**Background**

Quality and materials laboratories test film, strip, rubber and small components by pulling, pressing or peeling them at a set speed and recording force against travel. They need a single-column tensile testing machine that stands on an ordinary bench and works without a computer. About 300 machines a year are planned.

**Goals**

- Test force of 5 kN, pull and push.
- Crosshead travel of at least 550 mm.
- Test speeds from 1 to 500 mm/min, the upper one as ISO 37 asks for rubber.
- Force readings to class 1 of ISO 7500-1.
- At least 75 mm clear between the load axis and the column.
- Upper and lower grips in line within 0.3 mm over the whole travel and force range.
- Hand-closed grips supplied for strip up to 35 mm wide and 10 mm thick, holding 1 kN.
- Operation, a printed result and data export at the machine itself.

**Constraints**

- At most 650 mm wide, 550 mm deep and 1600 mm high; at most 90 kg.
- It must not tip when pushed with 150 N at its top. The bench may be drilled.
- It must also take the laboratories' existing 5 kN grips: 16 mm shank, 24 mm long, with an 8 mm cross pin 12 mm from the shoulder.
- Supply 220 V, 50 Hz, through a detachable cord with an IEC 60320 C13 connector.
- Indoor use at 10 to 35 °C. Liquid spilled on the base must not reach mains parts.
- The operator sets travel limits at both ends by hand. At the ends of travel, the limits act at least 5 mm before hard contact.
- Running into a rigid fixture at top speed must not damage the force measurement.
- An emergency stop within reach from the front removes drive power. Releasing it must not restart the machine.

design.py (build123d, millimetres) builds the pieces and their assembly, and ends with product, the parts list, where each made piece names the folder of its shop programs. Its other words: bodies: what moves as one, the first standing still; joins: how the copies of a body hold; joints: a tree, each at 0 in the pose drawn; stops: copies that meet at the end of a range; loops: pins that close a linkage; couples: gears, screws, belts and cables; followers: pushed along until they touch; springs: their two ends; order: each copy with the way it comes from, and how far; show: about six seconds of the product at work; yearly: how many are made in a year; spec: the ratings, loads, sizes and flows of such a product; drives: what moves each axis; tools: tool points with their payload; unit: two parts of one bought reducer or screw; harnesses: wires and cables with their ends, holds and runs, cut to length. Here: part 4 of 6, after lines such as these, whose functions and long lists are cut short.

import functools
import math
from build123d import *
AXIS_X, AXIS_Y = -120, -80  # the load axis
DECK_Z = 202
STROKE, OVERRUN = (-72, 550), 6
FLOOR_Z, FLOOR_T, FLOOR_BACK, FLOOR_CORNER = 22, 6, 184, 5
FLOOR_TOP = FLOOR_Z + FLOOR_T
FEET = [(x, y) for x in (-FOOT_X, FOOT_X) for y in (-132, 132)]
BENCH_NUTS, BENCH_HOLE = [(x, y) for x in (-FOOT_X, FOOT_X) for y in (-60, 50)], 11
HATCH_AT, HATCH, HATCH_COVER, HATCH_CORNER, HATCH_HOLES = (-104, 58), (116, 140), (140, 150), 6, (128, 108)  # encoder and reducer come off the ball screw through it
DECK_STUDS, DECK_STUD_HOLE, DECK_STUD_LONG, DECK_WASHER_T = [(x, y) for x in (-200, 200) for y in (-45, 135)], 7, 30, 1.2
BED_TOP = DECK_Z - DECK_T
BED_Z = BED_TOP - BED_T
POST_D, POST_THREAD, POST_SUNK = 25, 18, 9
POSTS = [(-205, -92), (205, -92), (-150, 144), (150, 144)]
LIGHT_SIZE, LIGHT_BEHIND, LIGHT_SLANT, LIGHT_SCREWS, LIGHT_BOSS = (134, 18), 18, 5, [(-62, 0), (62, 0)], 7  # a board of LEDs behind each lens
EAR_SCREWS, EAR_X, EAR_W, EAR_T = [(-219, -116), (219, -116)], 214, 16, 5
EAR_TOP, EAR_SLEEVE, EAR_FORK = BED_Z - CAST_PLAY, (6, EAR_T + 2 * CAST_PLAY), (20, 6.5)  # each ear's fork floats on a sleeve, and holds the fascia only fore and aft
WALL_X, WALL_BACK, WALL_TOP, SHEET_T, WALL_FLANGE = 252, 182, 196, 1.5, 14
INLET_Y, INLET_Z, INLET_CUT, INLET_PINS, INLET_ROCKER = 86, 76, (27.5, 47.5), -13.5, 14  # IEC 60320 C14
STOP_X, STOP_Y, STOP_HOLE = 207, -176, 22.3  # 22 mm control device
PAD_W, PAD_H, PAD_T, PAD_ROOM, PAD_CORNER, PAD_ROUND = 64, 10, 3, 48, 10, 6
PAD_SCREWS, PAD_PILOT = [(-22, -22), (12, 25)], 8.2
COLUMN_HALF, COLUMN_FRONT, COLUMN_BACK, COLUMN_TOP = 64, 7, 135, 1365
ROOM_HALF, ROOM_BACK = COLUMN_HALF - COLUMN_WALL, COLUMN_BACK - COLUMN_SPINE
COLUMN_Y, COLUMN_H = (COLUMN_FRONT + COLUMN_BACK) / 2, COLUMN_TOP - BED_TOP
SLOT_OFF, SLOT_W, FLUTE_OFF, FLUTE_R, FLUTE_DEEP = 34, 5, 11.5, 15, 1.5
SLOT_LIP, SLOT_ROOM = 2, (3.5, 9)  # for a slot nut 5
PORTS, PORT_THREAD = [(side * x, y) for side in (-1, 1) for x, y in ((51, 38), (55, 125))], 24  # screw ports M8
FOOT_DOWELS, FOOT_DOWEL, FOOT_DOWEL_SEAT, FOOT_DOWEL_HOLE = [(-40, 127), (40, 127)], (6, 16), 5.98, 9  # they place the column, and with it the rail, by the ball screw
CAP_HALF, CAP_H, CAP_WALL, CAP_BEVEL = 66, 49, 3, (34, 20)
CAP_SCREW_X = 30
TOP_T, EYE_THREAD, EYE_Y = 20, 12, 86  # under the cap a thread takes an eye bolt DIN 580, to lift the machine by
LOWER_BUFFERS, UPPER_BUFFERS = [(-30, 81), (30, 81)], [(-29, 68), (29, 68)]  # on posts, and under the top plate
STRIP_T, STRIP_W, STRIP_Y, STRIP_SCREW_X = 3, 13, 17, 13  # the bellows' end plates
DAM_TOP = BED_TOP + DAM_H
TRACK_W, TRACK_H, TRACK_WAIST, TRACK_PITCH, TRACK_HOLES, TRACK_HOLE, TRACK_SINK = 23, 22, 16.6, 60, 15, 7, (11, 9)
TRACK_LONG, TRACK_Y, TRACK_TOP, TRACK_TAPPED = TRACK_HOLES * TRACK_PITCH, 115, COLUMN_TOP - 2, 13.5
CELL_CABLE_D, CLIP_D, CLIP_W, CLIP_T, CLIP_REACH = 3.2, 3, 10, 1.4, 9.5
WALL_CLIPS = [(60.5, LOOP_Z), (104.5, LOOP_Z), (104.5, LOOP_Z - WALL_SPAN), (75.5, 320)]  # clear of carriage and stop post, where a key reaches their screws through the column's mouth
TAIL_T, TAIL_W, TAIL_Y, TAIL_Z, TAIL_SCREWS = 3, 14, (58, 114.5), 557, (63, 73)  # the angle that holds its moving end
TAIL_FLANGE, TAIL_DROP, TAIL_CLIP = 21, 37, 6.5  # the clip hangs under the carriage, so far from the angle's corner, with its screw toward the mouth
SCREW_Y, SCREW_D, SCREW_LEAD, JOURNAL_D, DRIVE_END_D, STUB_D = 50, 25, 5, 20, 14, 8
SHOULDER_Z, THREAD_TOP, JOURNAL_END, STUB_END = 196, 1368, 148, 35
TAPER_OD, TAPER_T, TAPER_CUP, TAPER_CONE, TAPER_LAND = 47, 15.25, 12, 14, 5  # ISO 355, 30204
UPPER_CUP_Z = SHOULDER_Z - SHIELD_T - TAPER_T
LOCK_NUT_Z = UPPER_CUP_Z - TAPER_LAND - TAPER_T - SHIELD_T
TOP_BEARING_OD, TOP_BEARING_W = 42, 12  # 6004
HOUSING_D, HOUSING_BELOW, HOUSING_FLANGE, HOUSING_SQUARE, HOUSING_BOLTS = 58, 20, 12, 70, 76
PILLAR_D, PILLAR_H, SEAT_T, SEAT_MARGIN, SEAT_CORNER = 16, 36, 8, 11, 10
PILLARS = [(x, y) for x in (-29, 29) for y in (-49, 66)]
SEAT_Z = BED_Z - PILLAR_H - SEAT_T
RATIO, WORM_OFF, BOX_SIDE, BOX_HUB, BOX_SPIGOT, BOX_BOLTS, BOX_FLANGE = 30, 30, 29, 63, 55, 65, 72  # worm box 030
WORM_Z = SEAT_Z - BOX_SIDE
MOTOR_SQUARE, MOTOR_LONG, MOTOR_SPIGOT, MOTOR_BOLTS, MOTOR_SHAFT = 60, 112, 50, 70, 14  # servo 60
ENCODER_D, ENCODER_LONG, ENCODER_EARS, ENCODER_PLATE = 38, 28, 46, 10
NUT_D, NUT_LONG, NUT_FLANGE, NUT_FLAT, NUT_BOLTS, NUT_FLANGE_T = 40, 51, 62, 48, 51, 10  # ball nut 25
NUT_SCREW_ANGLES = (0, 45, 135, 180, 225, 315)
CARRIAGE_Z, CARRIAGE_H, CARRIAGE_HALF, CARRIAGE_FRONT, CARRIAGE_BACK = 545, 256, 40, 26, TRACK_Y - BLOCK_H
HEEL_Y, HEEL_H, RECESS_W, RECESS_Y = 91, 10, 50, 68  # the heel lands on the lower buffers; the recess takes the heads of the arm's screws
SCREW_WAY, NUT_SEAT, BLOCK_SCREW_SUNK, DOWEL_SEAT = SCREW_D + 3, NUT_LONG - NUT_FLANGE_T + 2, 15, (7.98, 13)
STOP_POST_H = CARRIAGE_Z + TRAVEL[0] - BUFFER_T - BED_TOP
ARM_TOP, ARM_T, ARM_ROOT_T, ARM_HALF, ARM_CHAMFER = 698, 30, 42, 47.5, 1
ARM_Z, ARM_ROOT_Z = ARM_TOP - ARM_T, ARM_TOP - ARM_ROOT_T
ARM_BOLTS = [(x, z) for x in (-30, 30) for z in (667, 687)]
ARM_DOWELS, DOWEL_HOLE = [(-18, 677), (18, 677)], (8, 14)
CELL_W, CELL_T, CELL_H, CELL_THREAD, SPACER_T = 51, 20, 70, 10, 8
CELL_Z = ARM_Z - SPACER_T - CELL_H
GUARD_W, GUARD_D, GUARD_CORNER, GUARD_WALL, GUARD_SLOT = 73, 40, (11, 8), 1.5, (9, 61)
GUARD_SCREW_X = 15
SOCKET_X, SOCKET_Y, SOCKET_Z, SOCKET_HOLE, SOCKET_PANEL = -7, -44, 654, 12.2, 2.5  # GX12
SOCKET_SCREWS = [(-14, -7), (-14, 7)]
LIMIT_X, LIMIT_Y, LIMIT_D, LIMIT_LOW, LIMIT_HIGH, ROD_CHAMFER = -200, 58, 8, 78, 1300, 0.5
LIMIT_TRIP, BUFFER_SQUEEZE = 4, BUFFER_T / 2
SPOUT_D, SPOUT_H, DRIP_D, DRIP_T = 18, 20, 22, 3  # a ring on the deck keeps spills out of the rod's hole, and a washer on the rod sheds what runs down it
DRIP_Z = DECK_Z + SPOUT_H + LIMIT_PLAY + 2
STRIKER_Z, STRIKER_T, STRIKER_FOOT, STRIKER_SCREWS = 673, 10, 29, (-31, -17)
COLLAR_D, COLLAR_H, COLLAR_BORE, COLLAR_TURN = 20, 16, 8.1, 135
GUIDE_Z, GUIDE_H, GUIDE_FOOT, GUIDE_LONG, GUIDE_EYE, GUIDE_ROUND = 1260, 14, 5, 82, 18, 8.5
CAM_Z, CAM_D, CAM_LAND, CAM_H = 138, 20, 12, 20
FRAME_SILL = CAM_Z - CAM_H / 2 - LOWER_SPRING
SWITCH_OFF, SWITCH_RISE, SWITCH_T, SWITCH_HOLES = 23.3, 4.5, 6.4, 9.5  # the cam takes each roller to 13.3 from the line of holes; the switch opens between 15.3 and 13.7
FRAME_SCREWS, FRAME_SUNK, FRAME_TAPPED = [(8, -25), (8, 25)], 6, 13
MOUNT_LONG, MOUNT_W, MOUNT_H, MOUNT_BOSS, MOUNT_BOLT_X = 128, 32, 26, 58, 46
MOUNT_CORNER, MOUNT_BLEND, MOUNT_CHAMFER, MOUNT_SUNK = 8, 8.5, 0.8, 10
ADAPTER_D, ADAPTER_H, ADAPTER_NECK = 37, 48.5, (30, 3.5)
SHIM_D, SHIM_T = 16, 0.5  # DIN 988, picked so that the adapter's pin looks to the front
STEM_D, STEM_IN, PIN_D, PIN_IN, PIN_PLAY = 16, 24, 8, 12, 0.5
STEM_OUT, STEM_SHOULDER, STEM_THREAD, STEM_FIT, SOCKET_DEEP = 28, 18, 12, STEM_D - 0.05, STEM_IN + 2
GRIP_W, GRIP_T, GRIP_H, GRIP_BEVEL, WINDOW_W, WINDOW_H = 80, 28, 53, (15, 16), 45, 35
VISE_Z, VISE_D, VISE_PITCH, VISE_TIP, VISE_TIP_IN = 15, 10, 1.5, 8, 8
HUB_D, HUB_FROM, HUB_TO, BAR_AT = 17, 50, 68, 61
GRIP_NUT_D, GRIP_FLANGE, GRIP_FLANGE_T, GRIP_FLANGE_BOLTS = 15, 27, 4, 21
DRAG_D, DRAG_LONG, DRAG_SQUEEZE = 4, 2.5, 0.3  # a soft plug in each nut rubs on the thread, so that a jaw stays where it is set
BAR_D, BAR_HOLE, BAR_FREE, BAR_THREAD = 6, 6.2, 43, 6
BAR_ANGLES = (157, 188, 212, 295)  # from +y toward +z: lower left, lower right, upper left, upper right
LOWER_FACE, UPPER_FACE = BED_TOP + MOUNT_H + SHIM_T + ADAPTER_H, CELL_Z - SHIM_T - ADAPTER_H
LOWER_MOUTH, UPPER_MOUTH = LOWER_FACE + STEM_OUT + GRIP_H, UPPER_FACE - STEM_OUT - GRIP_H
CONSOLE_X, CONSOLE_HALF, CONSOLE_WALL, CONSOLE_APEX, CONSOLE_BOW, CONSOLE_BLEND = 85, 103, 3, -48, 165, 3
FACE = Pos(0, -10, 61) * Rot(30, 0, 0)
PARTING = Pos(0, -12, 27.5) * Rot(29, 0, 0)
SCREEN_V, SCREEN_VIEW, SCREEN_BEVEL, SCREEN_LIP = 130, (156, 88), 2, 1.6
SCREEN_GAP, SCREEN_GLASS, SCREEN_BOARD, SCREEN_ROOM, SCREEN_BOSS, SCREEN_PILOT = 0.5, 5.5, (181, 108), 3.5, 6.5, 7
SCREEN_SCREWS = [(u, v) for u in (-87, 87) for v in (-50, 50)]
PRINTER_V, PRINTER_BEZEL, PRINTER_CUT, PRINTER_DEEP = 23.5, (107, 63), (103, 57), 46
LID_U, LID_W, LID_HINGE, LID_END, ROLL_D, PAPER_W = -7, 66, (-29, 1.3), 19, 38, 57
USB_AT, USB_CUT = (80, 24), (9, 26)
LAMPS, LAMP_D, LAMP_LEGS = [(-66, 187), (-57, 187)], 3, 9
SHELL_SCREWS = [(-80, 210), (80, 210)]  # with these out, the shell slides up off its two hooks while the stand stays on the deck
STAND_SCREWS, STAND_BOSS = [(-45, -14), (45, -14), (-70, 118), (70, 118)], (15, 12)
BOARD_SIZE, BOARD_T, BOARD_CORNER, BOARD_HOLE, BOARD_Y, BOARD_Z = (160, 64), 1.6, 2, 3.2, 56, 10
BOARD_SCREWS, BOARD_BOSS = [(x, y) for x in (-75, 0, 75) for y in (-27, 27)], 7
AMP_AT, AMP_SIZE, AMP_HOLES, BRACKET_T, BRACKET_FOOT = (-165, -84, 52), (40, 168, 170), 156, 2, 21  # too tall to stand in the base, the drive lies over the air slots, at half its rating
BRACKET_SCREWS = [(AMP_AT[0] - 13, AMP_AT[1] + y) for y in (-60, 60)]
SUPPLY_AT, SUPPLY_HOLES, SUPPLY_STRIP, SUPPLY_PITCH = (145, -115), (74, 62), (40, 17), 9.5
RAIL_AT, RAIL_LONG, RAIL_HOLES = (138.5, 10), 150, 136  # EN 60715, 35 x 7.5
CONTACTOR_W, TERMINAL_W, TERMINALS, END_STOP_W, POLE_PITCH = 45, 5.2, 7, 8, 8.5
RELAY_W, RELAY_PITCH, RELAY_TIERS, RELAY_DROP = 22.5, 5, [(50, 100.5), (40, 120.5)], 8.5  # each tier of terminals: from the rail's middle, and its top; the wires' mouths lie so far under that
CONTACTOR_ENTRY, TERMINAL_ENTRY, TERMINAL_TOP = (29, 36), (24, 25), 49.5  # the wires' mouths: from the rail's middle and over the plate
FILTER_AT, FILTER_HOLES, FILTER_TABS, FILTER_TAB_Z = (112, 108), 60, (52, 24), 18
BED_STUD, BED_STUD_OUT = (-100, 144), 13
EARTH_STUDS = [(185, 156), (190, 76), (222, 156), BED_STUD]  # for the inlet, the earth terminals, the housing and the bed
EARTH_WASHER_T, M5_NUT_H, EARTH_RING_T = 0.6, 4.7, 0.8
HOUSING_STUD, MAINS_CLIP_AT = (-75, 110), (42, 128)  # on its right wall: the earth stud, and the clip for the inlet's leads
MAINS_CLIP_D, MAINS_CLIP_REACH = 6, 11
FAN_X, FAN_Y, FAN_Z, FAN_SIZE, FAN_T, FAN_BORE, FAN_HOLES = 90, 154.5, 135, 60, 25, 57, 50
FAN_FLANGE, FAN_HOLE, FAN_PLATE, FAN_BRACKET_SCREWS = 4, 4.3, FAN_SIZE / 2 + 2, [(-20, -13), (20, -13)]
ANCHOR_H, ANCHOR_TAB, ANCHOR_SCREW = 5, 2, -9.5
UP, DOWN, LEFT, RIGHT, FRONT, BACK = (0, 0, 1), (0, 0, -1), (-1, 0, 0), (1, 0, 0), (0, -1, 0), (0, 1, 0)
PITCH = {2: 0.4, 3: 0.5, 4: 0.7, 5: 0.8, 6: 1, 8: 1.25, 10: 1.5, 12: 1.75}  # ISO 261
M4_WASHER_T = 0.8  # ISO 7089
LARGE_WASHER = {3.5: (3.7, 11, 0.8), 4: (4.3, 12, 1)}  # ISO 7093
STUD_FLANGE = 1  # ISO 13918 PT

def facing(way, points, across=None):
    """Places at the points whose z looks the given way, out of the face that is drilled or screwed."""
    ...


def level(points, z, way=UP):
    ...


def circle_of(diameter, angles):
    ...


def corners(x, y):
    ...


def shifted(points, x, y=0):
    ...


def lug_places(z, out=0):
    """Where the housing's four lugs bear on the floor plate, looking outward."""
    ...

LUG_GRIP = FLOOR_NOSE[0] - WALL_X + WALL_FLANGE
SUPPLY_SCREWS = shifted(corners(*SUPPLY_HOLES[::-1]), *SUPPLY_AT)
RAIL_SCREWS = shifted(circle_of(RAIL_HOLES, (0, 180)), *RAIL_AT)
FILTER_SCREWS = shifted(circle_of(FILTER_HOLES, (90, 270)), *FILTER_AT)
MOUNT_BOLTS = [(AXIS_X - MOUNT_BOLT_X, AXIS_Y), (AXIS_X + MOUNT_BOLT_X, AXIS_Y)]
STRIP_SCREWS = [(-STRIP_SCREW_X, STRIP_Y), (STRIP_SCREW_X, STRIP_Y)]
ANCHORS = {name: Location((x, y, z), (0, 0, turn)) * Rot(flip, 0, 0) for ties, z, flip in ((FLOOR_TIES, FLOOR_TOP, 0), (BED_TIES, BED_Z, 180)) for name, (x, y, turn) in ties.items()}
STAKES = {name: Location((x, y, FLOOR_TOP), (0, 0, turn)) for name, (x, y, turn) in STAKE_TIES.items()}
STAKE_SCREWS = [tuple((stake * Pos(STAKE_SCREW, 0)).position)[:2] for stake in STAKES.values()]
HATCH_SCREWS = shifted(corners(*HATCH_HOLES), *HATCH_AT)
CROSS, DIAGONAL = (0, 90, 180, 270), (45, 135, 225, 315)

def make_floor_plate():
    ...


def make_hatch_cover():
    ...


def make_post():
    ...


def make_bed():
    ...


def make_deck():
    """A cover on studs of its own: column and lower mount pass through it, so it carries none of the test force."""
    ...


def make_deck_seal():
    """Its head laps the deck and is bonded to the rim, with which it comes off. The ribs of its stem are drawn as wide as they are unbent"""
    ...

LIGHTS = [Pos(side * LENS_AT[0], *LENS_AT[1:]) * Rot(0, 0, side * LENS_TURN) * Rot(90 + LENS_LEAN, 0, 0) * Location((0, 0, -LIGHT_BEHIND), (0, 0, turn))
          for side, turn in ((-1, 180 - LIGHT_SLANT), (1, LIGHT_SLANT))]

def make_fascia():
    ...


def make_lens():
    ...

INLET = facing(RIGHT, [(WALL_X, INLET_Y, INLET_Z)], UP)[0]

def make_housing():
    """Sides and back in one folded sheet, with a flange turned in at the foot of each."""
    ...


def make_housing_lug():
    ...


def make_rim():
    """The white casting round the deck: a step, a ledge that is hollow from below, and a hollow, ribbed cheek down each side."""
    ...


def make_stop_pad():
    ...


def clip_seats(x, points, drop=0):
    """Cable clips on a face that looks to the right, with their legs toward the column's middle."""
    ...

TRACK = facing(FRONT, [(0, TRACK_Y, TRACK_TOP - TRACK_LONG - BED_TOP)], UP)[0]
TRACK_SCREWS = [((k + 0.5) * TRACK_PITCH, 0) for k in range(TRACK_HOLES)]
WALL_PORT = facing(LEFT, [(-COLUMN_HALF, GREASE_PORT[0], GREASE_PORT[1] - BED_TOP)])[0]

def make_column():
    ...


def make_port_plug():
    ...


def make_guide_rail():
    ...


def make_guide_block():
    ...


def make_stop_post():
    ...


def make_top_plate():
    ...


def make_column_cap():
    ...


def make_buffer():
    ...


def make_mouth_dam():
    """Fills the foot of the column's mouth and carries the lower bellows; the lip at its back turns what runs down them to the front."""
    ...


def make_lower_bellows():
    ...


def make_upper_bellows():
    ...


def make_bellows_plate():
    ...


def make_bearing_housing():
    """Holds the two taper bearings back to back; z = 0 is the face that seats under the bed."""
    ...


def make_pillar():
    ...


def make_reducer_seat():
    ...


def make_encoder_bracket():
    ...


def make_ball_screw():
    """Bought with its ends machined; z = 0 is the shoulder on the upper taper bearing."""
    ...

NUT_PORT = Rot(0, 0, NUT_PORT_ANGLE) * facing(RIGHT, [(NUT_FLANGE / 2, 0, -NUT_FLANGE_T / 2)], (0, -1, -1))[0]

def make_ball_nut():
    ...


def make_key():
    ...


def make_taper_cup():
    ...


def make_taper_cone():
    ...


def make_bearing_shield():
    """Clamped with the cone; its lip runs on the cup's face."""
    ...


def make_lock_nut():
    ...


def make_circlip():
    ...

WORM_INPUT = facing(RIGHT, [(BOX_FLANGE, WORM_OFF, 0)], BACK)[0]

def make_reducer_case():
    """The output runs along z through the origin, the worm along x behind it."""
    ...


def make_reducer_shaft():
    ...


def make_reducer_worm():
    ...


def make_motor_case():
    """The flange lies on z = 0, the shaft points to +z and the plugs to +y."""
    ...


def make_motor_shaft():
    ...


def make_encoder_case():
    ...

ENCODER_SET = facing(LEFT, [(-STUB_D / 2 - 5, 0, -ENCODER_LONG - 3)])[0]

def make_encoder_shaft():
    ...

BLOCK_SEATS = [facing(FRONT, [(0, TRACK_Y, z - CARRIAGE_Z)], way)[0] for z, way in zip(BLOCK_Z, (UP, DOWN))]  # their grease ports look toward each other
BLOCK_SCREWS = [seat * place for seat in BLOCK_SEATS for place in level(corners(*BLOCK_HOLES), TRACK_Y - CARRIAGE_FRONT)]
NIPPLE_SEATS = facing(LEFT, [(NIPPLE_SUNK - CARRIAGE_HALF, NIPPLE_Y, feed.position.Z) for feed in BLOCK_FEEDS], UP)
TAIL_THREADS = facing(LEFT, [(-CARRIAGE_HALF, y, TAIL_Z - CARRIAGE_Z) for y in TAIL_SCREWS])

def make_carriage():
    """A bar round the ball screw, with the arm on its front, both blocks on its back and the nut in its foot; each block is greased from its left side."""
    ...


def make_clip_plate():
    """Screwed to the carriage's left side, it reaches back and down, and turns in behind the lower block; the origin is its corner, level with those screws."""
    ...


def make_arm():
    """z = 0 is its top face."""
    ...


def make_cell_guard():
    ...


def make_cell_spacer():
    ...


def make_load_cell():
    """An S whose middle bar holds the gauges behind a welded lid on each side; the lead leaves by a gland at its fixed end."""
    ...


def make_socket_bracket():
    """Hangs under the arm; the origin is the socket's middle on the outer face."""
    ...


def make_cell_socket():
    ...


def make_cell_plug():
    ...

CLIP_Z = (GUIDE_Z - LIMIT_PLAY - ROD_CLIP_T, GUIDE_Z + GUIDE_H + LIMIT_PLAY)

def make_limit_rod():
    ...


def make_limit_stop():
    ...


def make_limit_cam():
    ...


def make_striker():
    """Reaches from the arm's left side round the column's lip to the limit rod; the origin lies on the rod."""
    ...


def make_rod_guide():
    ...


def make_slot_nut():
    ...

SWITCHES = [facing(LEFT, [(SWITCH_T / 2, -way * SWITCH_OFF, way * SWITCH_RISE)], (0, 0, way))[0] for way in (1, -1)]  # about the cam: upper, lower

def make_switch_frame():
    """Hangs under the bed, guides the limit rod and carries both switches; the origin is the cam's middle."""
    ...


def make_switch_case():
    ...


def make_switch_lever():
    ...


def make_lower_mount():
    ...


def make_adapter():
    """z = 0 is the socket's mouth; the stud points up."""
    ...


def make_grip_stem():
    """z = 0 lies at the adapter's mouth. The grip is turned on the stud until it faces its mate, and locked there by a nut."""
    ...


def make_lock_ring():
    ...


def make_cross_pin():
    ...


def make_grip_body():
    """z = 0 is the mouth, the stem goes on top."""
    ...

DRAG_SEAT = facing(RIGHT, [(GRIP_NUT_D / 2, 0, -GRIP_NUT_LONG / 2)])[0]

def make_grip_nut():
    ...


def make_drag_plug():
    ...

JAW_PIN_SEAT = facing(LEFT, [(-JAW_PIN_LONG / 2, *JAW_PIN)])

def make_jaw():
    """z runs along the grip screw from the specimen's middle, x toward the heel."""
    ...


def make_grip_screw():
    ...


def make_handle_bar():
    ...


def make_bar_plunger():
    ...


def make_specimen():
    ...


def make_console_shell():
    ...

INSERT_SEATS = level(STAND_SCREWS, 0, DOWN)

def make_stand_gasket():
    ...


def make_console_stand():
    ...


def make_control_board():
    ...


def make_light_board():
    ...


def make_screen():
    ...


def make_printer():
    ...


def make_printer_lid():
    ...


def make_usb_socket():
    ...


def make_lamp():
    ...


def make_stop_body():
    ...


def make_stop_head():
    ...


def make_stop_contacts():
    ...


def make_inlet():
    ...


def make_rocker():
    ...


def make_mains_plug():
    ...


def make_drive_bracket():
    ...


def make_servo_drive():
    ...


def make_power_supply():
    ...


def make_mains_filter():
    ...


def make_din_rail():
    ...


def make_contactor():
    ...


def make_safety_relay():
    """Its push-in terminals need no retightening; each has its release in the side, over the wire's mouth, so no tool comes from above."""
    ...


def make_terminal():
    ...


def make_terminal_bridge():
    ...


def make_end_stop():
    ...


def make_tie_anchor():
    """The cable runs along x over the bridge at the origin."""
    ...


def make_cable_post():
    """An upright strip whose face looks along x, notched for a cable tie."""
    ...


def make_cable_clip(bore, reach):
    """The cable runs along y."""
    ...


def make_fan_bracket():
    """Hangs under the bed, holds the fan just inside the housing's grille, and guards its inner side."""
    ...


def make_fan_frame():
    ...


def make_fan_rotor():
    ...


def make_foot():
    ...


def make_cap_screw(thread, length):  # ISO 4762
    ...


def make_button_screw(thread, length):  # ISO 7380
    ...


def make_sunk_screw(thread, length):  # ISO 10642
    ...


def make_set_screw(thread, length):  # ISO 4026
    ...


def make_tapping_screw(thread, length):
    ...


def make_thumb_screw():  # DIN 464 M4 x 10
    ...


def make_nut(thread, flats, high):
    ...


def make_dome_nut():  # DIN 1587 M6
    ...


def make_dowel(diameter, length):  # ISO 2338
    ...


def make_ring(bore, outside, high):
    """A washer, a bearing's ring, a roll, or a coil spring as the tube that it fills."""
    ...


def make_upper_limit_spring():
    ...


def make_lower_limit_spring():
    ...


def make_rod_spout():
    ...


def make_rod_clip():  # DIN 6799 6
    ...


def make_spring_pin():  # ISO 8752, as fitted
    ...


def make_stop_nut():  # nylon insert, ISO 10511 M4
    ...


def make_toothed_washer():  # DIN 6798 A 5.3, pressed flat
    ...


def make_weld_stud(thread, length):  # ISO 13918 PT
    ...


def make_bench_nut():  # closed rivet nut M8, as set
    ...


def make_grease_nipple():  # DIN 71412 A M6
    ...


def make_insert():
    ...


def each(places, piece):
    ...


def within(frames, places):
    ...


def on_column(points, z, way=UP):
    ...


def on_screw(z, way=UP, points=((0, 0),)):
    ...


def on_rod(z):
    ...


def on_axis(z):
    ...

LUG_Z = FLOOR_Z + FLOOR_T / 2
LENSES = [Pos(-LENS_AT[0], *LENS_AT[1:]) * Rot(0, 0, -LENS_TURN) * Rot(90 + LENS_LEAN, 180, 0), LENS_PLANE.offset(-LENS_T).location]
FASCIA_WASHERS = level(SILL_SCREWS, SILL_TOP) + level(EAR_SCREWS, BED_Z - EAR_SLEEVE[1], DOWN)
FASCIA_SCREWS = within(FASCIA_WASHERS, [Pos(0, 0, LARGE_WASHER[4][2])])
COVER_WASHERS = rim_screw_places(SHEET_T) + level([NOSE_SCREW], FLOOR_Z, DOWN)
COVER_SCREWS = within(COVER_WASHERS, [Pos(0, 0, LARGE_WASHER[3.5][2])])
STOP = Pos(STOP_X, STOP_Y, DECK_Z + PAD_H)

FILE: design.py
ROCKER = INLET * Location((0, INLET_ROCKER, 2), (0, -9, 0))
FAN = facing(FRONT, [(FAN_X, FAN_Y + FAN_T, FAN_Z)], RIGHT)[0]
FILTER = Pos(*FILTER_AT, FLOOR_TOP)
WALL_STUD = facing(LEFT, [(WALL_X - SHEET_T, *HOUSING_STUD)], BACK)[0]
MAINS_CLIP = facing(LEFT, [(WALL_X - SHEET_T - STUD_FLANGE, *MAINS_CLIP_AT)], UP)[0]
EARTH_FACES = level(EARTH_STUDS, FLOOR_TOP) + [WALL_STUD * Pos(0, 0, STUD_FLANGE)] + level([BED_STUD], BED_Z, DOWN)
EARTH_SEATS = within(EARTH_FACES, [Pos(0, 0, EARTH_WASHER_T)])
EARTH_WASHERS = EARTH_FACES + within(EARTH_SEATS, [Pos(0, 0, M5_NUT_H + EARTH_RING_T)])  # one under the stud's nut, one on the wire's lug
AMP = facing(RIGHT, [AMP_AT], DOWN)[0]
SUPPLY = Pos(*SUPPLY_AT, FLOOR_TOP) * Rot(0, 0, 90)
RAIL, RAIL_ROW = Pos(*RAIL_AT, FLOOR_TOP), CONTACTOR_W + TERMINALS * TERMINAL_W + RELAY_W
CONTACTOR, RELAY = RAIL * Pos((CONTACTOR_W - RAIL_ROW) / 2, 0), RAIL * Pos((RAIL_ROW - RELAY_W) / 2, 0)
TERMINAL_ROW = [CONTACTOR * Pos(CONTACTOR_W / 2 + (k + 0.5) * TERMINAL_W, 0) for k in range(TERMINALS)]  # three for earth, two each for neutral and live

TAPERS = on_screw(UPPER_CUP_Z) + on_screw(UPPER_CUP_Z - TAPER_LAND, DOWN)
REDUCER = on_screw(WORM_Z)[0]
MOTOR = REDUCER * facing(LEFT, [(BOX_FLANGE, WORM_OFF, 0)], DOWN)[0]
ENCODER_Z = WORM_Z - BOX_SIDE - ENCODER_PLATE
COLUMN, CARRIAGE = Pos(AXIS_X, 0, BED_TOP), Pos(AXIS_X, 0, CARRIAGE_Z)
NIPPLES = [*within([CARRIAGE], NIPPLE_SEATS), on_screw(CARRIAGE_Z)[0] * NUT_PORT]
CLIP_PLATE = Pos(AXIS_X - CARRIAGE_HALF - TAIL_T, TAIL_Y[1], TAIL_Z)
CLIPS = within([CLIP_PLATE], facing(FRONT, [(TAIL_CLIP, -TAIL_T, -TAIL_DROP)], RIGHT)) + clip_seats(AXIS_X - ROOM_HALF, WALL_CLIPS)
CLIP_WASHERS = within(CLIPS, [Pos(CLIP_REACH, 0, 2 * CLIP_T)])
CLIP_SCREWS = within(CLIP_WASHERS, [Pos(0, 0, M4_WASHER_T)])
STRIPS = [on_column([(0, STRIP_Y)], z, way)[0] for z, way in ((DAM_TOP, UP), (ARM_ROOT_Z, DOWN), (ARM_TOP, UP), (COLUMN_TOP, DOWN))]
SOCKET_AT = (AXIS_X + SOCKET_X, SOCKET_Y, SOCKET_Z)
SOCKET = facing(RIGHT, [SOCKET_AT], BACK)[0]

COLLAR_Z = (STRIKER_Z + STROKE[0] + LIMIT_TRIP - COLLAR_H, STRIKER_Z + STRIKER_T + STROKE[1] - LIMIT_TRIP)
COLLARS = [on_rod(z) * Rot(0, 0, COLLAR_TURN) for z in COLLAR_Z]
END_COLLAR_Z = COLLAR_Z[0] - COLLAR_H
SET_ON_ROD = facing(LEFT, [(-LIMIT_D / 2 - 5, 0, 0)])[0]
THUMB_SCREWS = within(COLLARS, facing(RIGHT, [(LIMIT_D / 2 + 10, 0, COLLAR_H / 2)]))
GUIDE_SEATS = facing(LEFT, [(AXIS_X - COLUMN_HALF, COLUMN_Y + y, GUIDE_Z + GUIDE_H / 2) for y in (-SLOT_OFF, SLOT_OFF)], UP)
LIMIT_SWITCHES = within([on_rod(CAM_Z)], SWITCHES)

SOCKETS = [on_axis(LOWER_FACE) * Rot(0, 180, 0), on_axis(UPPER_FACE)]
VISE_ROWS = [((AXIS_X, AXIS_Y, z), way, heel) for z, heel in ((LOWER_MOUTH - VISE_Z, DOWN), (UPPER_MOUTH + VISE_Z, UP)) for way in (LEFT, RIGHT)]
VISES = [facing(way, [at], heel)[0] for at, way, heel in VISE_ROWS]

GRIP_NUTS = within(VISES, [Pos(0, 0, GRIP_W / 2)])
GRIP_SCREWS = [facing(way, [at], (0, *across))[0] for (at, way, _), across in zip(VISE_ROWS, circle_of(2, BAR_ANGLES))]
BARS = within(GRIP_SCREWS, facing(RIGHT, [(-HUB_D / 2, 0, BAR_AT)]))

CONSOLE = Pos(CONSOLE_X, 0, DECK_Z)
SCREEN = CONSOLE * FACE * Pos(0, SCREEN_V, -CONSOLE_WALL - SCREEN_GAP)
PRINTER = CONSOLE * FACE * Pos(0, PRINTER_V, 0)
BOARD = CONSOLE * Pos(0, BOARD_Y, BOARD_Z)
USB = CONSOLE * FACE * Pos(*USB_AT)
LAMP_SEATS = within([CONSOLE * FACE], level(LAMPS, -CONSOLE_WALL))

if __name__ == "__main__":
    assembly = Compound(children=[
        Pos(0, 0, FLOOR_Z) * make_floor_plate(),  # Floor plate-1
        *each(level(FEET, 0), make_foot()),  # Foot
        *each(level(FEET, FLOOR_Z, DOWN), make_nut(8, 13, 4)),  # Foot nut
        *each(level(BENCH_NUTS, FLOOR_Z), make_bench_nut()),  # Bench nut
        Pos(*HATCH_AT, FLOOR_Z - SHEET_T) * make_hatch_cover(),  # Hatch cover-1
        *each(level(HATCH_SCREWS, FLOOR_Z - SHEET_T, DOWN), make_button_screw(4, 6)),  # Hatch screw
        *each(level(POSTS, FLOOR_TOP), make_post()),  # Post
        *each(level(POSTS, FLOOR_Z, DOWN), make_button_screw(8, 20)),  # Post screw
        Pos(0, 0, BED_Z) * make_bed(),  # Bed-1
        *each(level(POSTS, BED_TOP - POST_SUNK), make_cap_screw(8, 25)),  # Bed screw
        Pos(0, 0, BED_TOP) * make_deck(),  # Deck-1
        *each(level(DECK_STUDS, BED_TOP, DOWN), make_weld_stud(5, DECK_STUD_LONG)),  # Deck stud
        *each(level(DECK_STUDS, BED_Z, DOWN), make_ring(5.3, 15, DECK_WASHER_T)),  # Deck washer
        *each(level(DECK_STUDS, BED_Z - DECK_WASHER_T, DOWN), make_nut(5, 8, M5_NUT_H)),  # Deck nut
        Location() * make_fascia(),  # Fascia-1
        *each(LENSES, make_lens()),  # Lens
        *each(LIGHTS, make_light_board()),  # Light board
        *each(within(LIGHTS, level(LIGHT_SCREWS, 0, DOWN)), make_tapping_screw(2.9, 9.5)),  # Light board screw
        COVER_SCREWS[-1] * make_tapping_screw(3.5, 16),  # Nose screw-1
        *each(FASCIA_WASHERS, make_ring(*LARGE_WASHER[4])),  # Fascia washer
        *each(FASCIA_SCREWS[:2], make_button_screw(4, 10)),  # Fascia screw
        *each(level(EAR_SCREWS, BED_Z, DOWN), make_ring(4.3, *EAR_SLEEVE)),  # Ear sleeve
        *each(FASCIA_SCREWS[2:], make_cap_screw(4, 16)),  # Ear screw
        Location() * make_housing(),  # Housing-1
        *each(lug_places(LUG_Z), make_housing_lug()),  # Housing lug
        *each(lug_places(LUG_Z, LUG_GRIP), make_button_screw(3, 20)),  # Housing screw
        Location() * make_rim(),  # Rim-1
        *each(COVER_WASHERS, make_ring(*LARGE_WASHER[3.5])),  # Cover washer
        *each(COVER_SCREWS[:-1], make_tapping_screw(3.5, 9.5)),  # Rim screw
        Pos(0, 0, DECK_Z) * make_deck_seal(),  # Deck seal-1
        Pos(STOP_X, STOP_Y, DECK_Z) * make_stop_pad(),  # Stop pad-1
        *each(level(shifted(PAD_SCREWS, STOP_X, STOP_Y), BED_TOP, DOWN), make_tapping_screw(2.9, 9.5)),  # Pad screw
        STOP * make_stop_body(),  # Emergency stop body-1
        STOP * make_stop_head(),  # Emergency stop head-1
        STOP * Pos(0, 0, -PAD_T - 6) * make_ring(22, 29, 6),  # Emergency stop nut-1
        STOP * make_stop_contacts(),  # Emergency stop contacts-1
        INLET * make_inlet(),  # Mains inlet-1
        ROCKER * make_rocker(),  # Mains rocker-1
        INLET * make_mains_plug(),  # Mains plug-1
        FAN * make_fan_frame(),  # Fan frame-1
        FAN * make_fan_rotor(),  # Fan rotor-1
        *each(within([FAN], level(corners(FAN_HOLES, FAN_HOLES), FAN_T + BRACKET_T)), make_button_screw(4, 12)),  # Fan screw
        *each(within([FAN], level(corners(FAN_HOLES, FAN_HOLES), FAN_T - FAN_FLANGE, DOWN)), make_stop_nut()),  # Fan nut
        Pos(FAN_X, FAN_Y, BED_Z) * make_fan_bracket(),  # Fan bracket-1
        *each(level(shifted(FAN_BRACKET_SCREWS, FAN_X, FAN_Y), BED_Z - BRACKET_T, DOWN), make_button_screw(4, 8)),  # Fan bracket screw
        Pos(*AMP_AT[:2], FLOOR_TOP) * make_drive_bracket(),  # Drive bracket-1
        *each(level(BRACKET_SCREWS, FLOOR_TOP + BRACKET_T), make_button_screw(4, 8)),  # Drive bracket screw
        AMP * make_servo_drive(),  # Servo drive-1
        *each(within([AMP], level(circle_of(AMP_HOLES, (90, 270)), 3)), make_button_screw(4, 12)),  # Servo drive screw
        *each(within([AMP], level(circle_of(AMP_HOLES, (90, 270)), -BRACKET_T, DOWN)), make_stop_nut()),  # Servo drive nut
        SUPPLY * make_power_supply(),  # Power supply-1
        *each(level(SUPPLY_SCREWS, FLOOR_Z, DOWN), make_button_screw(3, 8)),  # Power supply screw
        FILTER * make_mains_filter(),  # Mains filter-1
        *each(level(FILTER_SCREWS, FLOOR_TOP + 1), make_button_screw(4, 6)),  # Filter screw
        RAIL * make_din_rail(),  # Mounting rail-1
        *each(level(RAIL_SCREWS, FLOOR_TOP + 1), make_button_screw(4, 6)),  # Rail screw
        CONTACTOR * make_contactor(),  # Contactor-1
        RELAY * make_safety_relay(),  # Safety relay-1
        *each(TERMINAL_ROW[:3], make_terminal()),  # Earth terminal
        *each(TERMINAL_ROW[3:], make_terminal()),  # Terminal
        *each(within(TERMINAL_ROW[3::2], [Pos(TERMINAL_W / 2, 0, TERMINAL_TOP)]), make_terminal_bridge()),  # Terminal bridge
        *each([RAIL * Pos(side * (RAIL_ROW + END_STOP_W) / 2, 0) for side in (-1, 1)], make_end_stop()),  # Rail end stop
        *each(level(EARTH_STUDS, FLOOR_Z, DOWN), make_button_screw(5, 20)),  # Earth stud
        WALL_STUD * make_weld_stud(5, 16),  # Housing earth stud-1
        EARTH_FACES[-1] * Pos(0, 0, BED_STUD_OUT) * make_set_screw(5, 20),  # Bed earth stud-1
        *each(EARTH_WASHERS, make_toothed_washer()),  # Earth washer
        *each(within(EARTH_WASHERS, [Pos(0, 0, EARTH_WASHER_T)]), make_nut(5, 8, M5_NUT_H)),  # Earth nut
        MAINS_CLIP * Pos(MAINS_CLIP_REACH, 0, -STUD_FLANGE) * make_weld_stud(4, 10),  # Mains clip stud-1
        MAINS_CLIP * make_cable_clip(MAINS_CLIP_D, MAINS_CLIP_REACH),  # Mains clip-1
        MAINS_CLIP * Pos(MAINS_CLIP_REACH, 0, 2 * CLIP_T) * make_stop_nut(),  # Mains clip nut-1
        *each(ANCHORS.values(), make_tie_anchor()),  # Tie anchor
        *each(within(ANCHORS.values(), [Pos(ANCHOR_SCREW, 0, ANCHOR_TAB)]), make_button_screw(4, 8)),  # Anchor screw
        *each(STAKES.values(), make_cable_post()),  # Cable post
        *each(level(STAKE_SCREWS, FLOOR_TOP + BRACKET_T), make_button_screw(4, 8)),  # Cable post screw

        COLUMN * make_column(),  # Column-1
        *each(on_column(PORTS, BED_Z, DOWN) + on_column(PORTS, COLUMN_TOP + TOP_T), make_cap_screw(8, 40)),  # Column screw
        *each(on_column(FOOT_DOWELS, BED_TOP - FOOT_DOWEL_HOLE), make_dowel(*FOOT_DOWEL)),  # Column dowel
        COLUMN * WALL_PORT * make_port_plug(),  # Port plug-1
        COLUMN * TRACK * make_guide_rail(),  # Guide rail-1
        *each(within([COLUMN * TRACK], level(TRACK_SCREWS, TRACK_H - TRACK_SINK[1])), make_cap_screw(6, 25)),  # Guide rail screw
        *each(on_column(LOWER_BUFFERS, BED_TOP), make_stop_post()),  # Stop post
        *each(on_column(LOWER_BUFFERS, BED_Z, DOWN), make_cap_screw(8, 35)),  # Stop post screw
        *each(on_column(LOWER_BUFFERS, BED_TOP + STOP_POST_H) + on_column(UPPER_BUFFERS, COLUMN_TOP, DOWN), make_buffer()),  # Buffer
        Pos(AXIS_X, 0, COLUMN_TOP) * make_top_plate(),  # Top plate-1
        Pos(AXIS_X, COLUMN_Y, COLUMN_TOP) * make_column_cap(),  # Column cap-1
        *each(facing(BACK, [(AXIS_X + x, COLUMN_Y + CAP_HALF, COLUMN_TOP + TOP_T / 2) for x in (-CAP_SCREW_X, CAP_SCREW_X)]), make_button_screw(4, 12)),  # Column cap screw
        *each(STRIPS, make_bellows_plate()),  # Bellows plate
        *each(within(STRIPS, level(shifted(STRIP_SCREWS, 0, -STRIP_Y), STRIP_T)), make_sunk_screw(3, 10)),  # Bellows screw
        COLUMN * make_mouth_dam(),  # Mouth dam-1
        Pos(AXIS_X, 0, DAM_TOP + STRIP_T) * make_lower_bellows(),  # Lower bellows-1
        Pos(AXIS_X, 0, ARM_TOP + STRIP_T) * make_upper_bellows(),  # Upper bellows-1
        *each(CLIPS, make_cable_clip(CLIP_D, CLIP_REACH)),  # Cable clip
        *each(CLIP_WASHERS, make_ring(4.3, 9, M4_WASHER_T)),  # Clip washer
        CLIP_PLATE * make_clip_plate(),  # Clip plate-1
        *each(within(within([CARRIAGE], TAIL_THREADS), [Pos(0, 0, TAIL_T)]), make_button_screw(4, 10)),  # Clip plate screw
        CLIP_SCREWS[0] * make_button_screw(4, 8),  # Carriage clip screw-1
        *each(CLIP_SCREWS[1:], make_button_screw(4, 10)),  # Clip screw

        *each(on_screw(BED_Z), make_bearing_housing()),  # Bearing housing
        *each(on_screw(BED_Z - HOUSING_FLANGE, DOWN, circle_of(HOUSING_BOLTS, CROSS)), make_cap_screw(8, 25)),  # Bearing housing screw
        *each(TAPERS, make_taper_cup()),  # Taper bearing outer ring
        *each(TAPERS, make_taper_cone()),  # Taper bearing inner ring
        *each(TAPERS, make_bearing_shield()),  # Bearing shield
        *each(on_screw(SHOULDER_Z), make_ball_screw()),  # Ball screw
        *each(on_screw(LOCK_NUT_Z, DOWN), make_lock_nut()),  # Lock nut
        *each(on_screw(THREAD_TOP), make_ring(JOURNAL_D, 27, TOP_BEARING_W)),  # Top bearing inner ring
        *each(on_screw(THREAD_TOP), make_ring(27, TOP_BEARING_OD, TOP_BEARING_W)),  # Top bearing outer ring
        *each(on_screw(THREAD_TOP + TOP_BEARING_W), make_circlip()),  # Circlip
        REDUCER * facing(RIGHT, [(DRIVE_END_D / 2 - 3, 0, 0)], UP)[0] * make_key(),  # Key-1
        *each(on_screw(BED_Z - PILLAR_H, UP, PILLARS), make_pillar()),  # Pillar
        *each(on_screw(SEAT_Z, DOWN, PILLARS), make_cap_screw(8, 60)),  # Pillar screw
        *each(on_screw(SEAT_Z), make_reducer_seat()),  # Reducer seat
        *each(on_screw(SEAT_Z + SEAT_T, UP, circle_of(BOX_BOLTS, CROSS)), make_cap_screw(6, 16)),  # Reducer screw
        REDUCER * make_reducer_case(),  # Reducer case-1
        REDUCER * make_reducer_shaft(),  # Reducer output-1
        REDUCER * WORM_INPUT * make_reducer_worm(),  # Reducer worm-1
        MOTOR * make_motor_case(),  # Motor case-1
        MOTOR * make_motor_shaft(),  # Motor shaft-1
        *each(within([MOTOR], level(circle_of(MOTOR_BOLTS, DIAGONAL), -7.5, DOWN)), make_cap_screw(5, 16)),  # Motor screw
        *each(on_screw(WORM_Z - BOX_SIDE), make_encoder_bracket()),  # Encoder bracket
        *each(on_screw(ENCODER_Z, DOWN, circle_of(BOX_BOLTS, (0, 180))), make_cap_screw(6, 20)),  # Encoder bracket screw
        *each(on_screw(ENCODER_Z), make_encoder_case()),  # Encoder case
        *each(on_screw(ENCODER_Z), make_encoder_shaft()),  # Encoder shaft
        *each(within(on_screw(ENCODER_Z), [ENCODER_SET]), make_set_screw(3, 5)),  # Encoder set screw
        *each(on_screw(ENCODER_Z - 0.5, DOWN, circle_of(ENCODER_EARS, (90, 270))), make_cap_screw(3, 6)),  # Encoder screw

        CARRIAGE * make_carriage(),  # Carriage-1
        *each(within([CARRIAGE], BLOCK_SEATS), make_guide_block()),  # Guide block
        *each(within(within([CARRIAGE], BLOCK_SCREWS), [Pos(0, 0, -BLOCK_SCREW_SUNK)]), make_cap_screw(8, 50)),  # Guide block screw
        *each(NIPPLES, make_grease_nipple()),  # Grease nipple
        *each(on_screw(CARRIAGE_Z), make_ball_nut()),  # Ball nut
        *each(on_screw(CARRIAGE_Z - NUT_FLANGE_T, DOWN, circle_of(NUT_BOLTS, NUT_SCREW_ANGLES)), make_cap_screw(6, 20)),  # Ball nut screw
        Pos(AXIS_X, 0, ARM_TOP) * make_arm(),  # Arm-1
        *each(facing(BACK, [(AXIS_X + x, RECESS_Y, z) for x, z in ARM_BOLTS]), make_cap_screw(10, 60)),  # Arm screw
        *each(facing(BACK, [(AXIS_X + x, CARRIAGE_FRONT - 12, z) for x, z in ARM_DOWELS]), make_dowel(8, 24)),  # Arm dowel
        on_axis(CELL_Z) * make_load_cell(),  # Load cell-1
        on_axis(CELL_Z + CELL_H) * make_cell_spacer(),  # Cell spacer-1
        on_axis(ARM_TOP) * make_ring(10.2, 16, 2.5),  # Cell washer-1
        on_axis(ARM_TOP + 2.5) * make_cap_screw(CELL_THREAD, 55),  # Cell screw-1
        on_axis(CELL_Z) * make_cell_guard(),  # Cell guard-1
        *each(facing(BACK, [(AXIS_X + x, AXIS_Y + GUARD_D / 2, ARM_Z - SPACER_T / 2) for x in (-GUARD_SCREW_X, GUARD_SCREW_X)]), make_button_screw(3, 8)),  # Guard screw
        Pos(*SOCKET_AT) * make_socket_bracket(),  # Socket bracket-1
        *each(level(shifted(SOCKET_SCREWS, *SOCKET_AT[:2]), ARM_Z - SOCKET_PANEL, DOWN), make_button_screw(3, 8)),  # Socket bracket screw
        SOCKET * Pos(0, 0, -SOCKET_PANEL) * make_cell_socket(),  # Cell socket-1
        SOCKET * make_nut(12, 14, 2),  # Cell socket nut-1
        SOCKET * Pos(0, 0, 1 - SOCKET_PANEL) * make_cell_plug(),  # Cell plug-1

        on_rod(STRIKER_Z) * make_striker(),  # Striker-1
        *each(facing(LEFT, [(AXIS_X - ARM_HALF - STRIKER_FOOT, y, STRIKER_Z + STRIKER_T / 2) for y in STRIKER_SCREWS]), make_cap_screw(4, 35)),  # Striker screw
        on_rod(LIMIT_LOW) * make_limit_rod(),  # Limit rod-1
        on_rod(DECK_Z) * make_rod_spout(),  # Rod spout-1
        on_rod(DRIP_Z) * make_ring(LIMIT_D, DRIP_D, DRIP_T),  # Drip ring-1
        *each([*COLLARS, on_rod(END_COLLAR_Z) * Rot(0, 0, 180)], make_limit_stop()),  # Limit stop
        on_rod(END_COLLAR_Z + COLLAR_H / 2) * SET_ON_ROD * make_set_screw(4, 5),  # Stop set screw-1
        *each(THUMB_SCREWS, make_thumb_screw()),  # Thumb screw
        on_rod(GUIDE_Z) * make_rod_guide(),  # Rod guide-1
        *each(within(GUIDE_SEATS, [Pos(0, 0, GUIDE_FOOT)]), make_cap_screw(4, 10)),  # Rod guide screw
        *each(within(GUIDE_SEATS, [Pos(0, 0, -SLOT_LIP)]), make_slot_nut()),  # Slot nut
        *each([on_rod(z) for z in CLIP_Z], make_rod_clip()),  # Rod clip
        on_rod(CAM_Z) * make_limit_cam(),  # Limit cam-1
        on_rod(CAM_Z) * SET_ON_ROD * make_set_screw(4, 5),  # Cam set screw-1
        on_rod(CAM_Z + CAM_H / 2) * make_upper_limit_spring(),  # Upper limit spring-1
        on_rod(FRAME_SILL) * make_lower_limit_spring(),  # Lower limit spring-1
        on_rod(CAM_Z) * make_switch_frame(),  # Switch frame-1
        *each(level(shifted(FRAME_SCREWS, LIMIT_X, LIMIT_Y), BED_TOP - FRAME_SUNK), make_cap_screw(4, 25)),  # Switch frame screw
        *each(LIMIT_SWITCHES, make_switch_case()),  # Limit switch
        *each(LIMIT_SWITCHES, make_switch_lever()),  # Limit switch lever
        *each(within(LIMIT_SWITCHES, level(circle_of(SWITCH_HOLES, (0, 180)), SWITCH_T)), make_cap_screw(2, 12)),  # Limit switch screw

        on_axis(BED_TOP) * make_lower_mount(),  # Lower mount-1
        *each(level(MOUNT_BOLTS, BED_TOP + MOUNT_H - MOUNT_SUNK), make_cap_screw(10, 30)),  # Mount screw
        *each(SOCKETS, make_adapter()),  # Adapter
        *each(within(SOCKETS, [Pos(0, 0, ADAPTER_H)]), make_ring(CELL_THREAD + 0.1, SHIM_D, SHIM_T)),  # Adapter shim
        *each(within(SOCKETS, facing(FRONT, [(0, -ADAPTER_D / 2, PIN_IN)], RIGHT)), make_cross_pin()),  # Cross pin
        *each(SOCKETS, make_grip_stem()),  # Grip stem
        *each(SOCKETS, make_lock_ring()),  # Lock ring
        *each(within(SOCKETS, [Pos(0, 0, -STEM_OUT)]), make_nut(STEM_THREAD, 18, 6)),  # Stem nut
        *each(within(SOCKETS, [Pos(0, 0, -STEM_OUT - GRIP_H)]), make_grip_body()),  # Grip body
        *each(GRIP_NUTS, make_grip_nut()),  # Grip nut
        *each(within(GRIP_NUTS, [DRAG_SEAT * Pos(0, 0, (VISE_D - GRIP_NUT_D) / 2 - DRAG_SQUEEZE)]), make_drag_plug()),  # Drag plug
        *each(within(VISES, level(circle_of(GRIP_FLANGE_BOLTS, DIAGONAL), GRIP_W / 2 + GRIP_FLANGE_T)), make_button_screw(3, 10)),  # Grip nut screw
        *each(GRIP_SCREWS, make_grip_screw()),  # Grip screw
        *each(within(GRIP_SCREWS, [Pos(0, 0, HUB_TO)]), make_bar_plunger()),  # Bar plunger
        *each(VISES, make_jaw()),  # Jaw
        *each(within(VISES, JAW_PIN_SEAT), make_spring_pin()),  # Jaw pin
        *each(BARS, make_handle_bar()),  # Handle bar
        *each(within(BARS, [Rot(180, 0, 0), Pos(0, 0, BAR_FREE)]), make_dome_nut()),  # Dome nut
        on_axis(LOWER_MOUTH - WINDOW_H) * make_specimen(),  # Specimen-1

        CONSOLE * make_console_stand(),  # Console stand-1
        *each(within([CONSOLE], INSERT_SEATS), make_insert()),  # Stand insert
        CONSOLE * make_stand_gasket(),  # Stand gasket-1
        *each(level(shifted(STAND_SCREWS, CONSOLE_X), BED_Z, DOWN), make_cap_screw(5, 30)),  # Stand screw
        CONSOLE * make_console_shell(),  # Console shell-1
        *each(within([CONSOLE * PARTING], level(SHELL_SCREWS, -4, DOWN)), make_tapping_screw(3.5, 13)),  # Shell screw
        BOARD * make_control_board(),  # Control board-1
        *each(within([BOARD], level(BOARD_SCREWS, BOARD_T)), make_tapping_screw(2.9, 9.5)),  # Board screw
        SCREEN * make_screen(),  # Touch screen-1
        *each(within([SCREEN], level(SCREEN_SCREWS, -SCREEN_GLASS - BOARD_T, DOWN)), make_tapping_screw(2.9, 8)),  # Screen screw
        PRINTER * make_printer(),  # Printer-1
        PRINTER * make_printer_lid(),  # Printer lid-1
        PRINTER * facing(RIGHT, [(LID_U - PAPER_W / 2, 0, -ROLL_D / 2 - 2)])[0] * make_ring(12, ROLL_D, PAPER_W),  # Paper roll-1
        USB * make_usb_socket(),  # USB socket-1
        *each(LAMP_SEATS, make_lamp()),  # Lamp
    ])


# ================================================================ product
def copies(name, *numbers):
    """All copies up to one number, or those from the first number to the second."""
    first, last = numbers if len(numbers) == 2 else (1, *numbers)
    return [f"{name}-{k}" for k in range(first, last + 1)]


def point(place, *at):
    return [round(v, 3) for v in (place * Pos(*at)).position]


def heading(place, way=UP):
    return [round(v, 6) for v in (place * Pos(*way)).position - place.position]


def thread(male, d, start, end, pitch=None, place=Location()):
    return {"male": male, "d": d, "pitch": pitch or PITCH[d], "from": point(place, 0, 0, start), "to": point(place, 0, 0, end)}


def tapped(places, d, depth):
    return [thread(False, d, 0, -depth, place=place) for place in places]


def made(name, material, finish, **more):
    return {name: {"folder": name.lower().replace(" ", "_"), "material": material, "finish": finish, **more}}


def bought(name, material, finish, grams, **more):
    return {"bought": name, "material": material, "finish": finish, "grams": grams, **more}


def put(names, way=None, travel=40, **more):
    return {"put": [names] if isinstance(names, str) else names, **({"from": list(way), "travel": travel} if way else {}), **more}


def joint(name, kind, on, at, axis, span=None, **more):
    return {"name": name, "type": kind, "on": on, "moves": name, "at": list(at), "axis": list(axis), **({"range": list(span)} if span else {}), **more}


STEEL, SHEET, C45, TURNED, ALUMINIUM, EXTRUDED, CAST = "mild steel S235", "steel DC01", "steel C45", "free-cutting steel 11SMnPb30", "aluminium 6061-T6", "aluminium 6063-T6", "cast polyurethane"
GALVANISED, SHAFTING, STRONG_STAINLESS = "galvanised steel DX51D", "hardened shaft steel", "stainless steel 17-4PH"  # 17-4PH is bought aged to H1150
BLACK, GRAPHITE, WHITE, ZINC, BRIGHT, BLACKENED = "#151517 paint", "#343437 paint", "#f4f4f4 paint", "zinc steel", "chrome", "blackened steel"
BALL_SCREW = f"ball screw and nut {SCREW_D} x {SCREW_LEAD}, thread {THREAD_TOP - SHOULDER_Z} long, ends machined, with a shoulder ring"
WORM_BOX = f"worm gearbox 030, ratio {RATIO}, hollow shaft {DRIVE_END_D}, input for a servo 60"
SERVO = "AC servo motor 60 flange, 220 V 0.2 kW, 0.64 N m, 3000 rpm, with encoder and holding brake"
PROFILE_RAIL = f"profile rail and carriage 25, flanged, {TRACK_LONG} long, 26.5 kN"
ENCODER = "incremental encoder 38, hollow shaft 8, 2500 lines, 24 V"
TAPER = "taper roller bearing 30204 to ISO 355, greased"
STOP_BUTTON = "emergency stop button 22 mm, 35 mm head, twist release, 2 NC"
MAINS_INLET = "IEC appliance inlet with switch and fuse, C14, 10 A, snap-in, 1.5 mm, fuse link T 4 A"
MICROSWITCH = "roller lever microswitch 20 x 10 x 6.4, changeover, 5 A 250 V, solder tags"
AXIAL_FAN = "fan 60 x 25, 24 V 2 W, 38 m3/h"
GX_SOCKET = "round panel socket GX12-5, 125 V 3 A"
PANEL_PRINTER = "thermal panel printer 58 mm, 5 V 1.5 A, serial"

STANDARD = {
    "Foot nut": "ISO4035 M8", "Post screw": "ISO7380 M8x20", "Bed screw": "ISO4762 M8x25", "Deck nut": "ISO4032 M5", "Fascia screw": "ISO7380 M4x10", "Light board screw": "TAPPING 2.9x9.5", "Cable post screw": "ISO7380 M4x8",
    "Nose screw": "TAPPING 3.5x16", "Rim screw": "TAPPING 3.5x9.5", "Pad screw": "TAPPING 2.9x9.5", "Fan screw": "ISO7380 M4x12", "Drive bracket screw": "ISO7380 M4x8", "Servo drive screw": "ISO7380 M4x12",
    "Fan nut": "ISO10511 M4", "Servo drive nut": "ISO10511 M4", "Mains clip nut": "ISO10511 M4", "Ear screw": "ISO4762 M4x16", "Bed earth stud": "ISO4026 M5x20", "Stop set screw": "ISO4026 M4x5",
    "Power supply screw": "ISO7380 M3x8", "Filter screw": "ISO7380 M4x6", "Rail screw": "ISO7380 M4x6", "Earth stud": "ISO7380 M5x20", "Earth nut": "ISO4032 M5",
    "Fan bracket screw": "ISO7380 M4x8", "Anchor screw": "ISO7380 M4x8", "Hatch screw": "ISO7380 M4x6", "Clip plate screw": "ISO7380 M4x10", "Clip washer": "ISO7089 M4", "Clip screw": "ISO7380 M4x10", "Carriage clip screw": "ISO7380 M4x8",
    "Column screw": "ISO4762 M8x40", "Column dowel": "ISO2338 6x16", "Guide rail screw": "ISO4762 M6x25", "Stop post screw": "ISO4762 M8x35", "Column cap screw": "ISO7380 M4x12", "Bellows screw": "ISO10642 M3x10",
    "Bearing housing screw": "ISO4762 M8x25", "Top bearing inner ring": "BEARING 6004", "Top bearing outer ring": "BEARING 6004", "Pillar screw": "ISO4762 M8x60", "Reducer screw": "ISO4762 M6x16",
    "Motor screw": "ISO4762 M5x16", "Encoder bracket screw": "ISO4762 M6x20", "Encoder screw": "ISO4762 M3x6", "Encoder set screw": "ISO4026 M3x5",
    "Guide block screw": "ISO4762 M8x50", "Ball nut screw": "ISO4762 M6x20", "Arm screw": "ISO4762 M10x60", "Arm dowel": "ISO2338 8x24", "Guard screw": "ISO7380 M3x8", "Socket bracket screw": "ISO7380 M3x8",
    "Striker screw": "ISO4762 M4x35", "Rod guide screw": "ISO4762 M4x10", "Rod clip": "DIN6799 6", "Cam set screw": "ISO4026 M4x5", "Switch frame screw": "ISO4762 M4x25", "Limit switch screw": "ISO4762 M2x12",
    "Cell screw": "ISO4762 M10x55", "Stem nut": "ISO4035 M12",
    "Stand screw": "ISO4762 M5x30", "Shell screw": "TAPPING 3.5x13", "Board screw": "TAPPING 2.9x9.5", "Screen screw": "TAPPING 2.9x8",
}
# The supply's screws go 2 into its case, which allows 3 at most.
STAINLESS = {"Housing screw": "ISO7380 M3x20", "Mount screw": "ISO4762 M10x30", "Grip nut screw": "ISO7380 M3x10", "Dome nut": "DIN1587 M6"}

PIECES = {
    **made("Floor plate", STEEL, BLACK), **made("Post", TURNED, ZINC), **made("Bed", STEEL, BLACKENED), **made("Deck", SHEET, GRAPHITE),
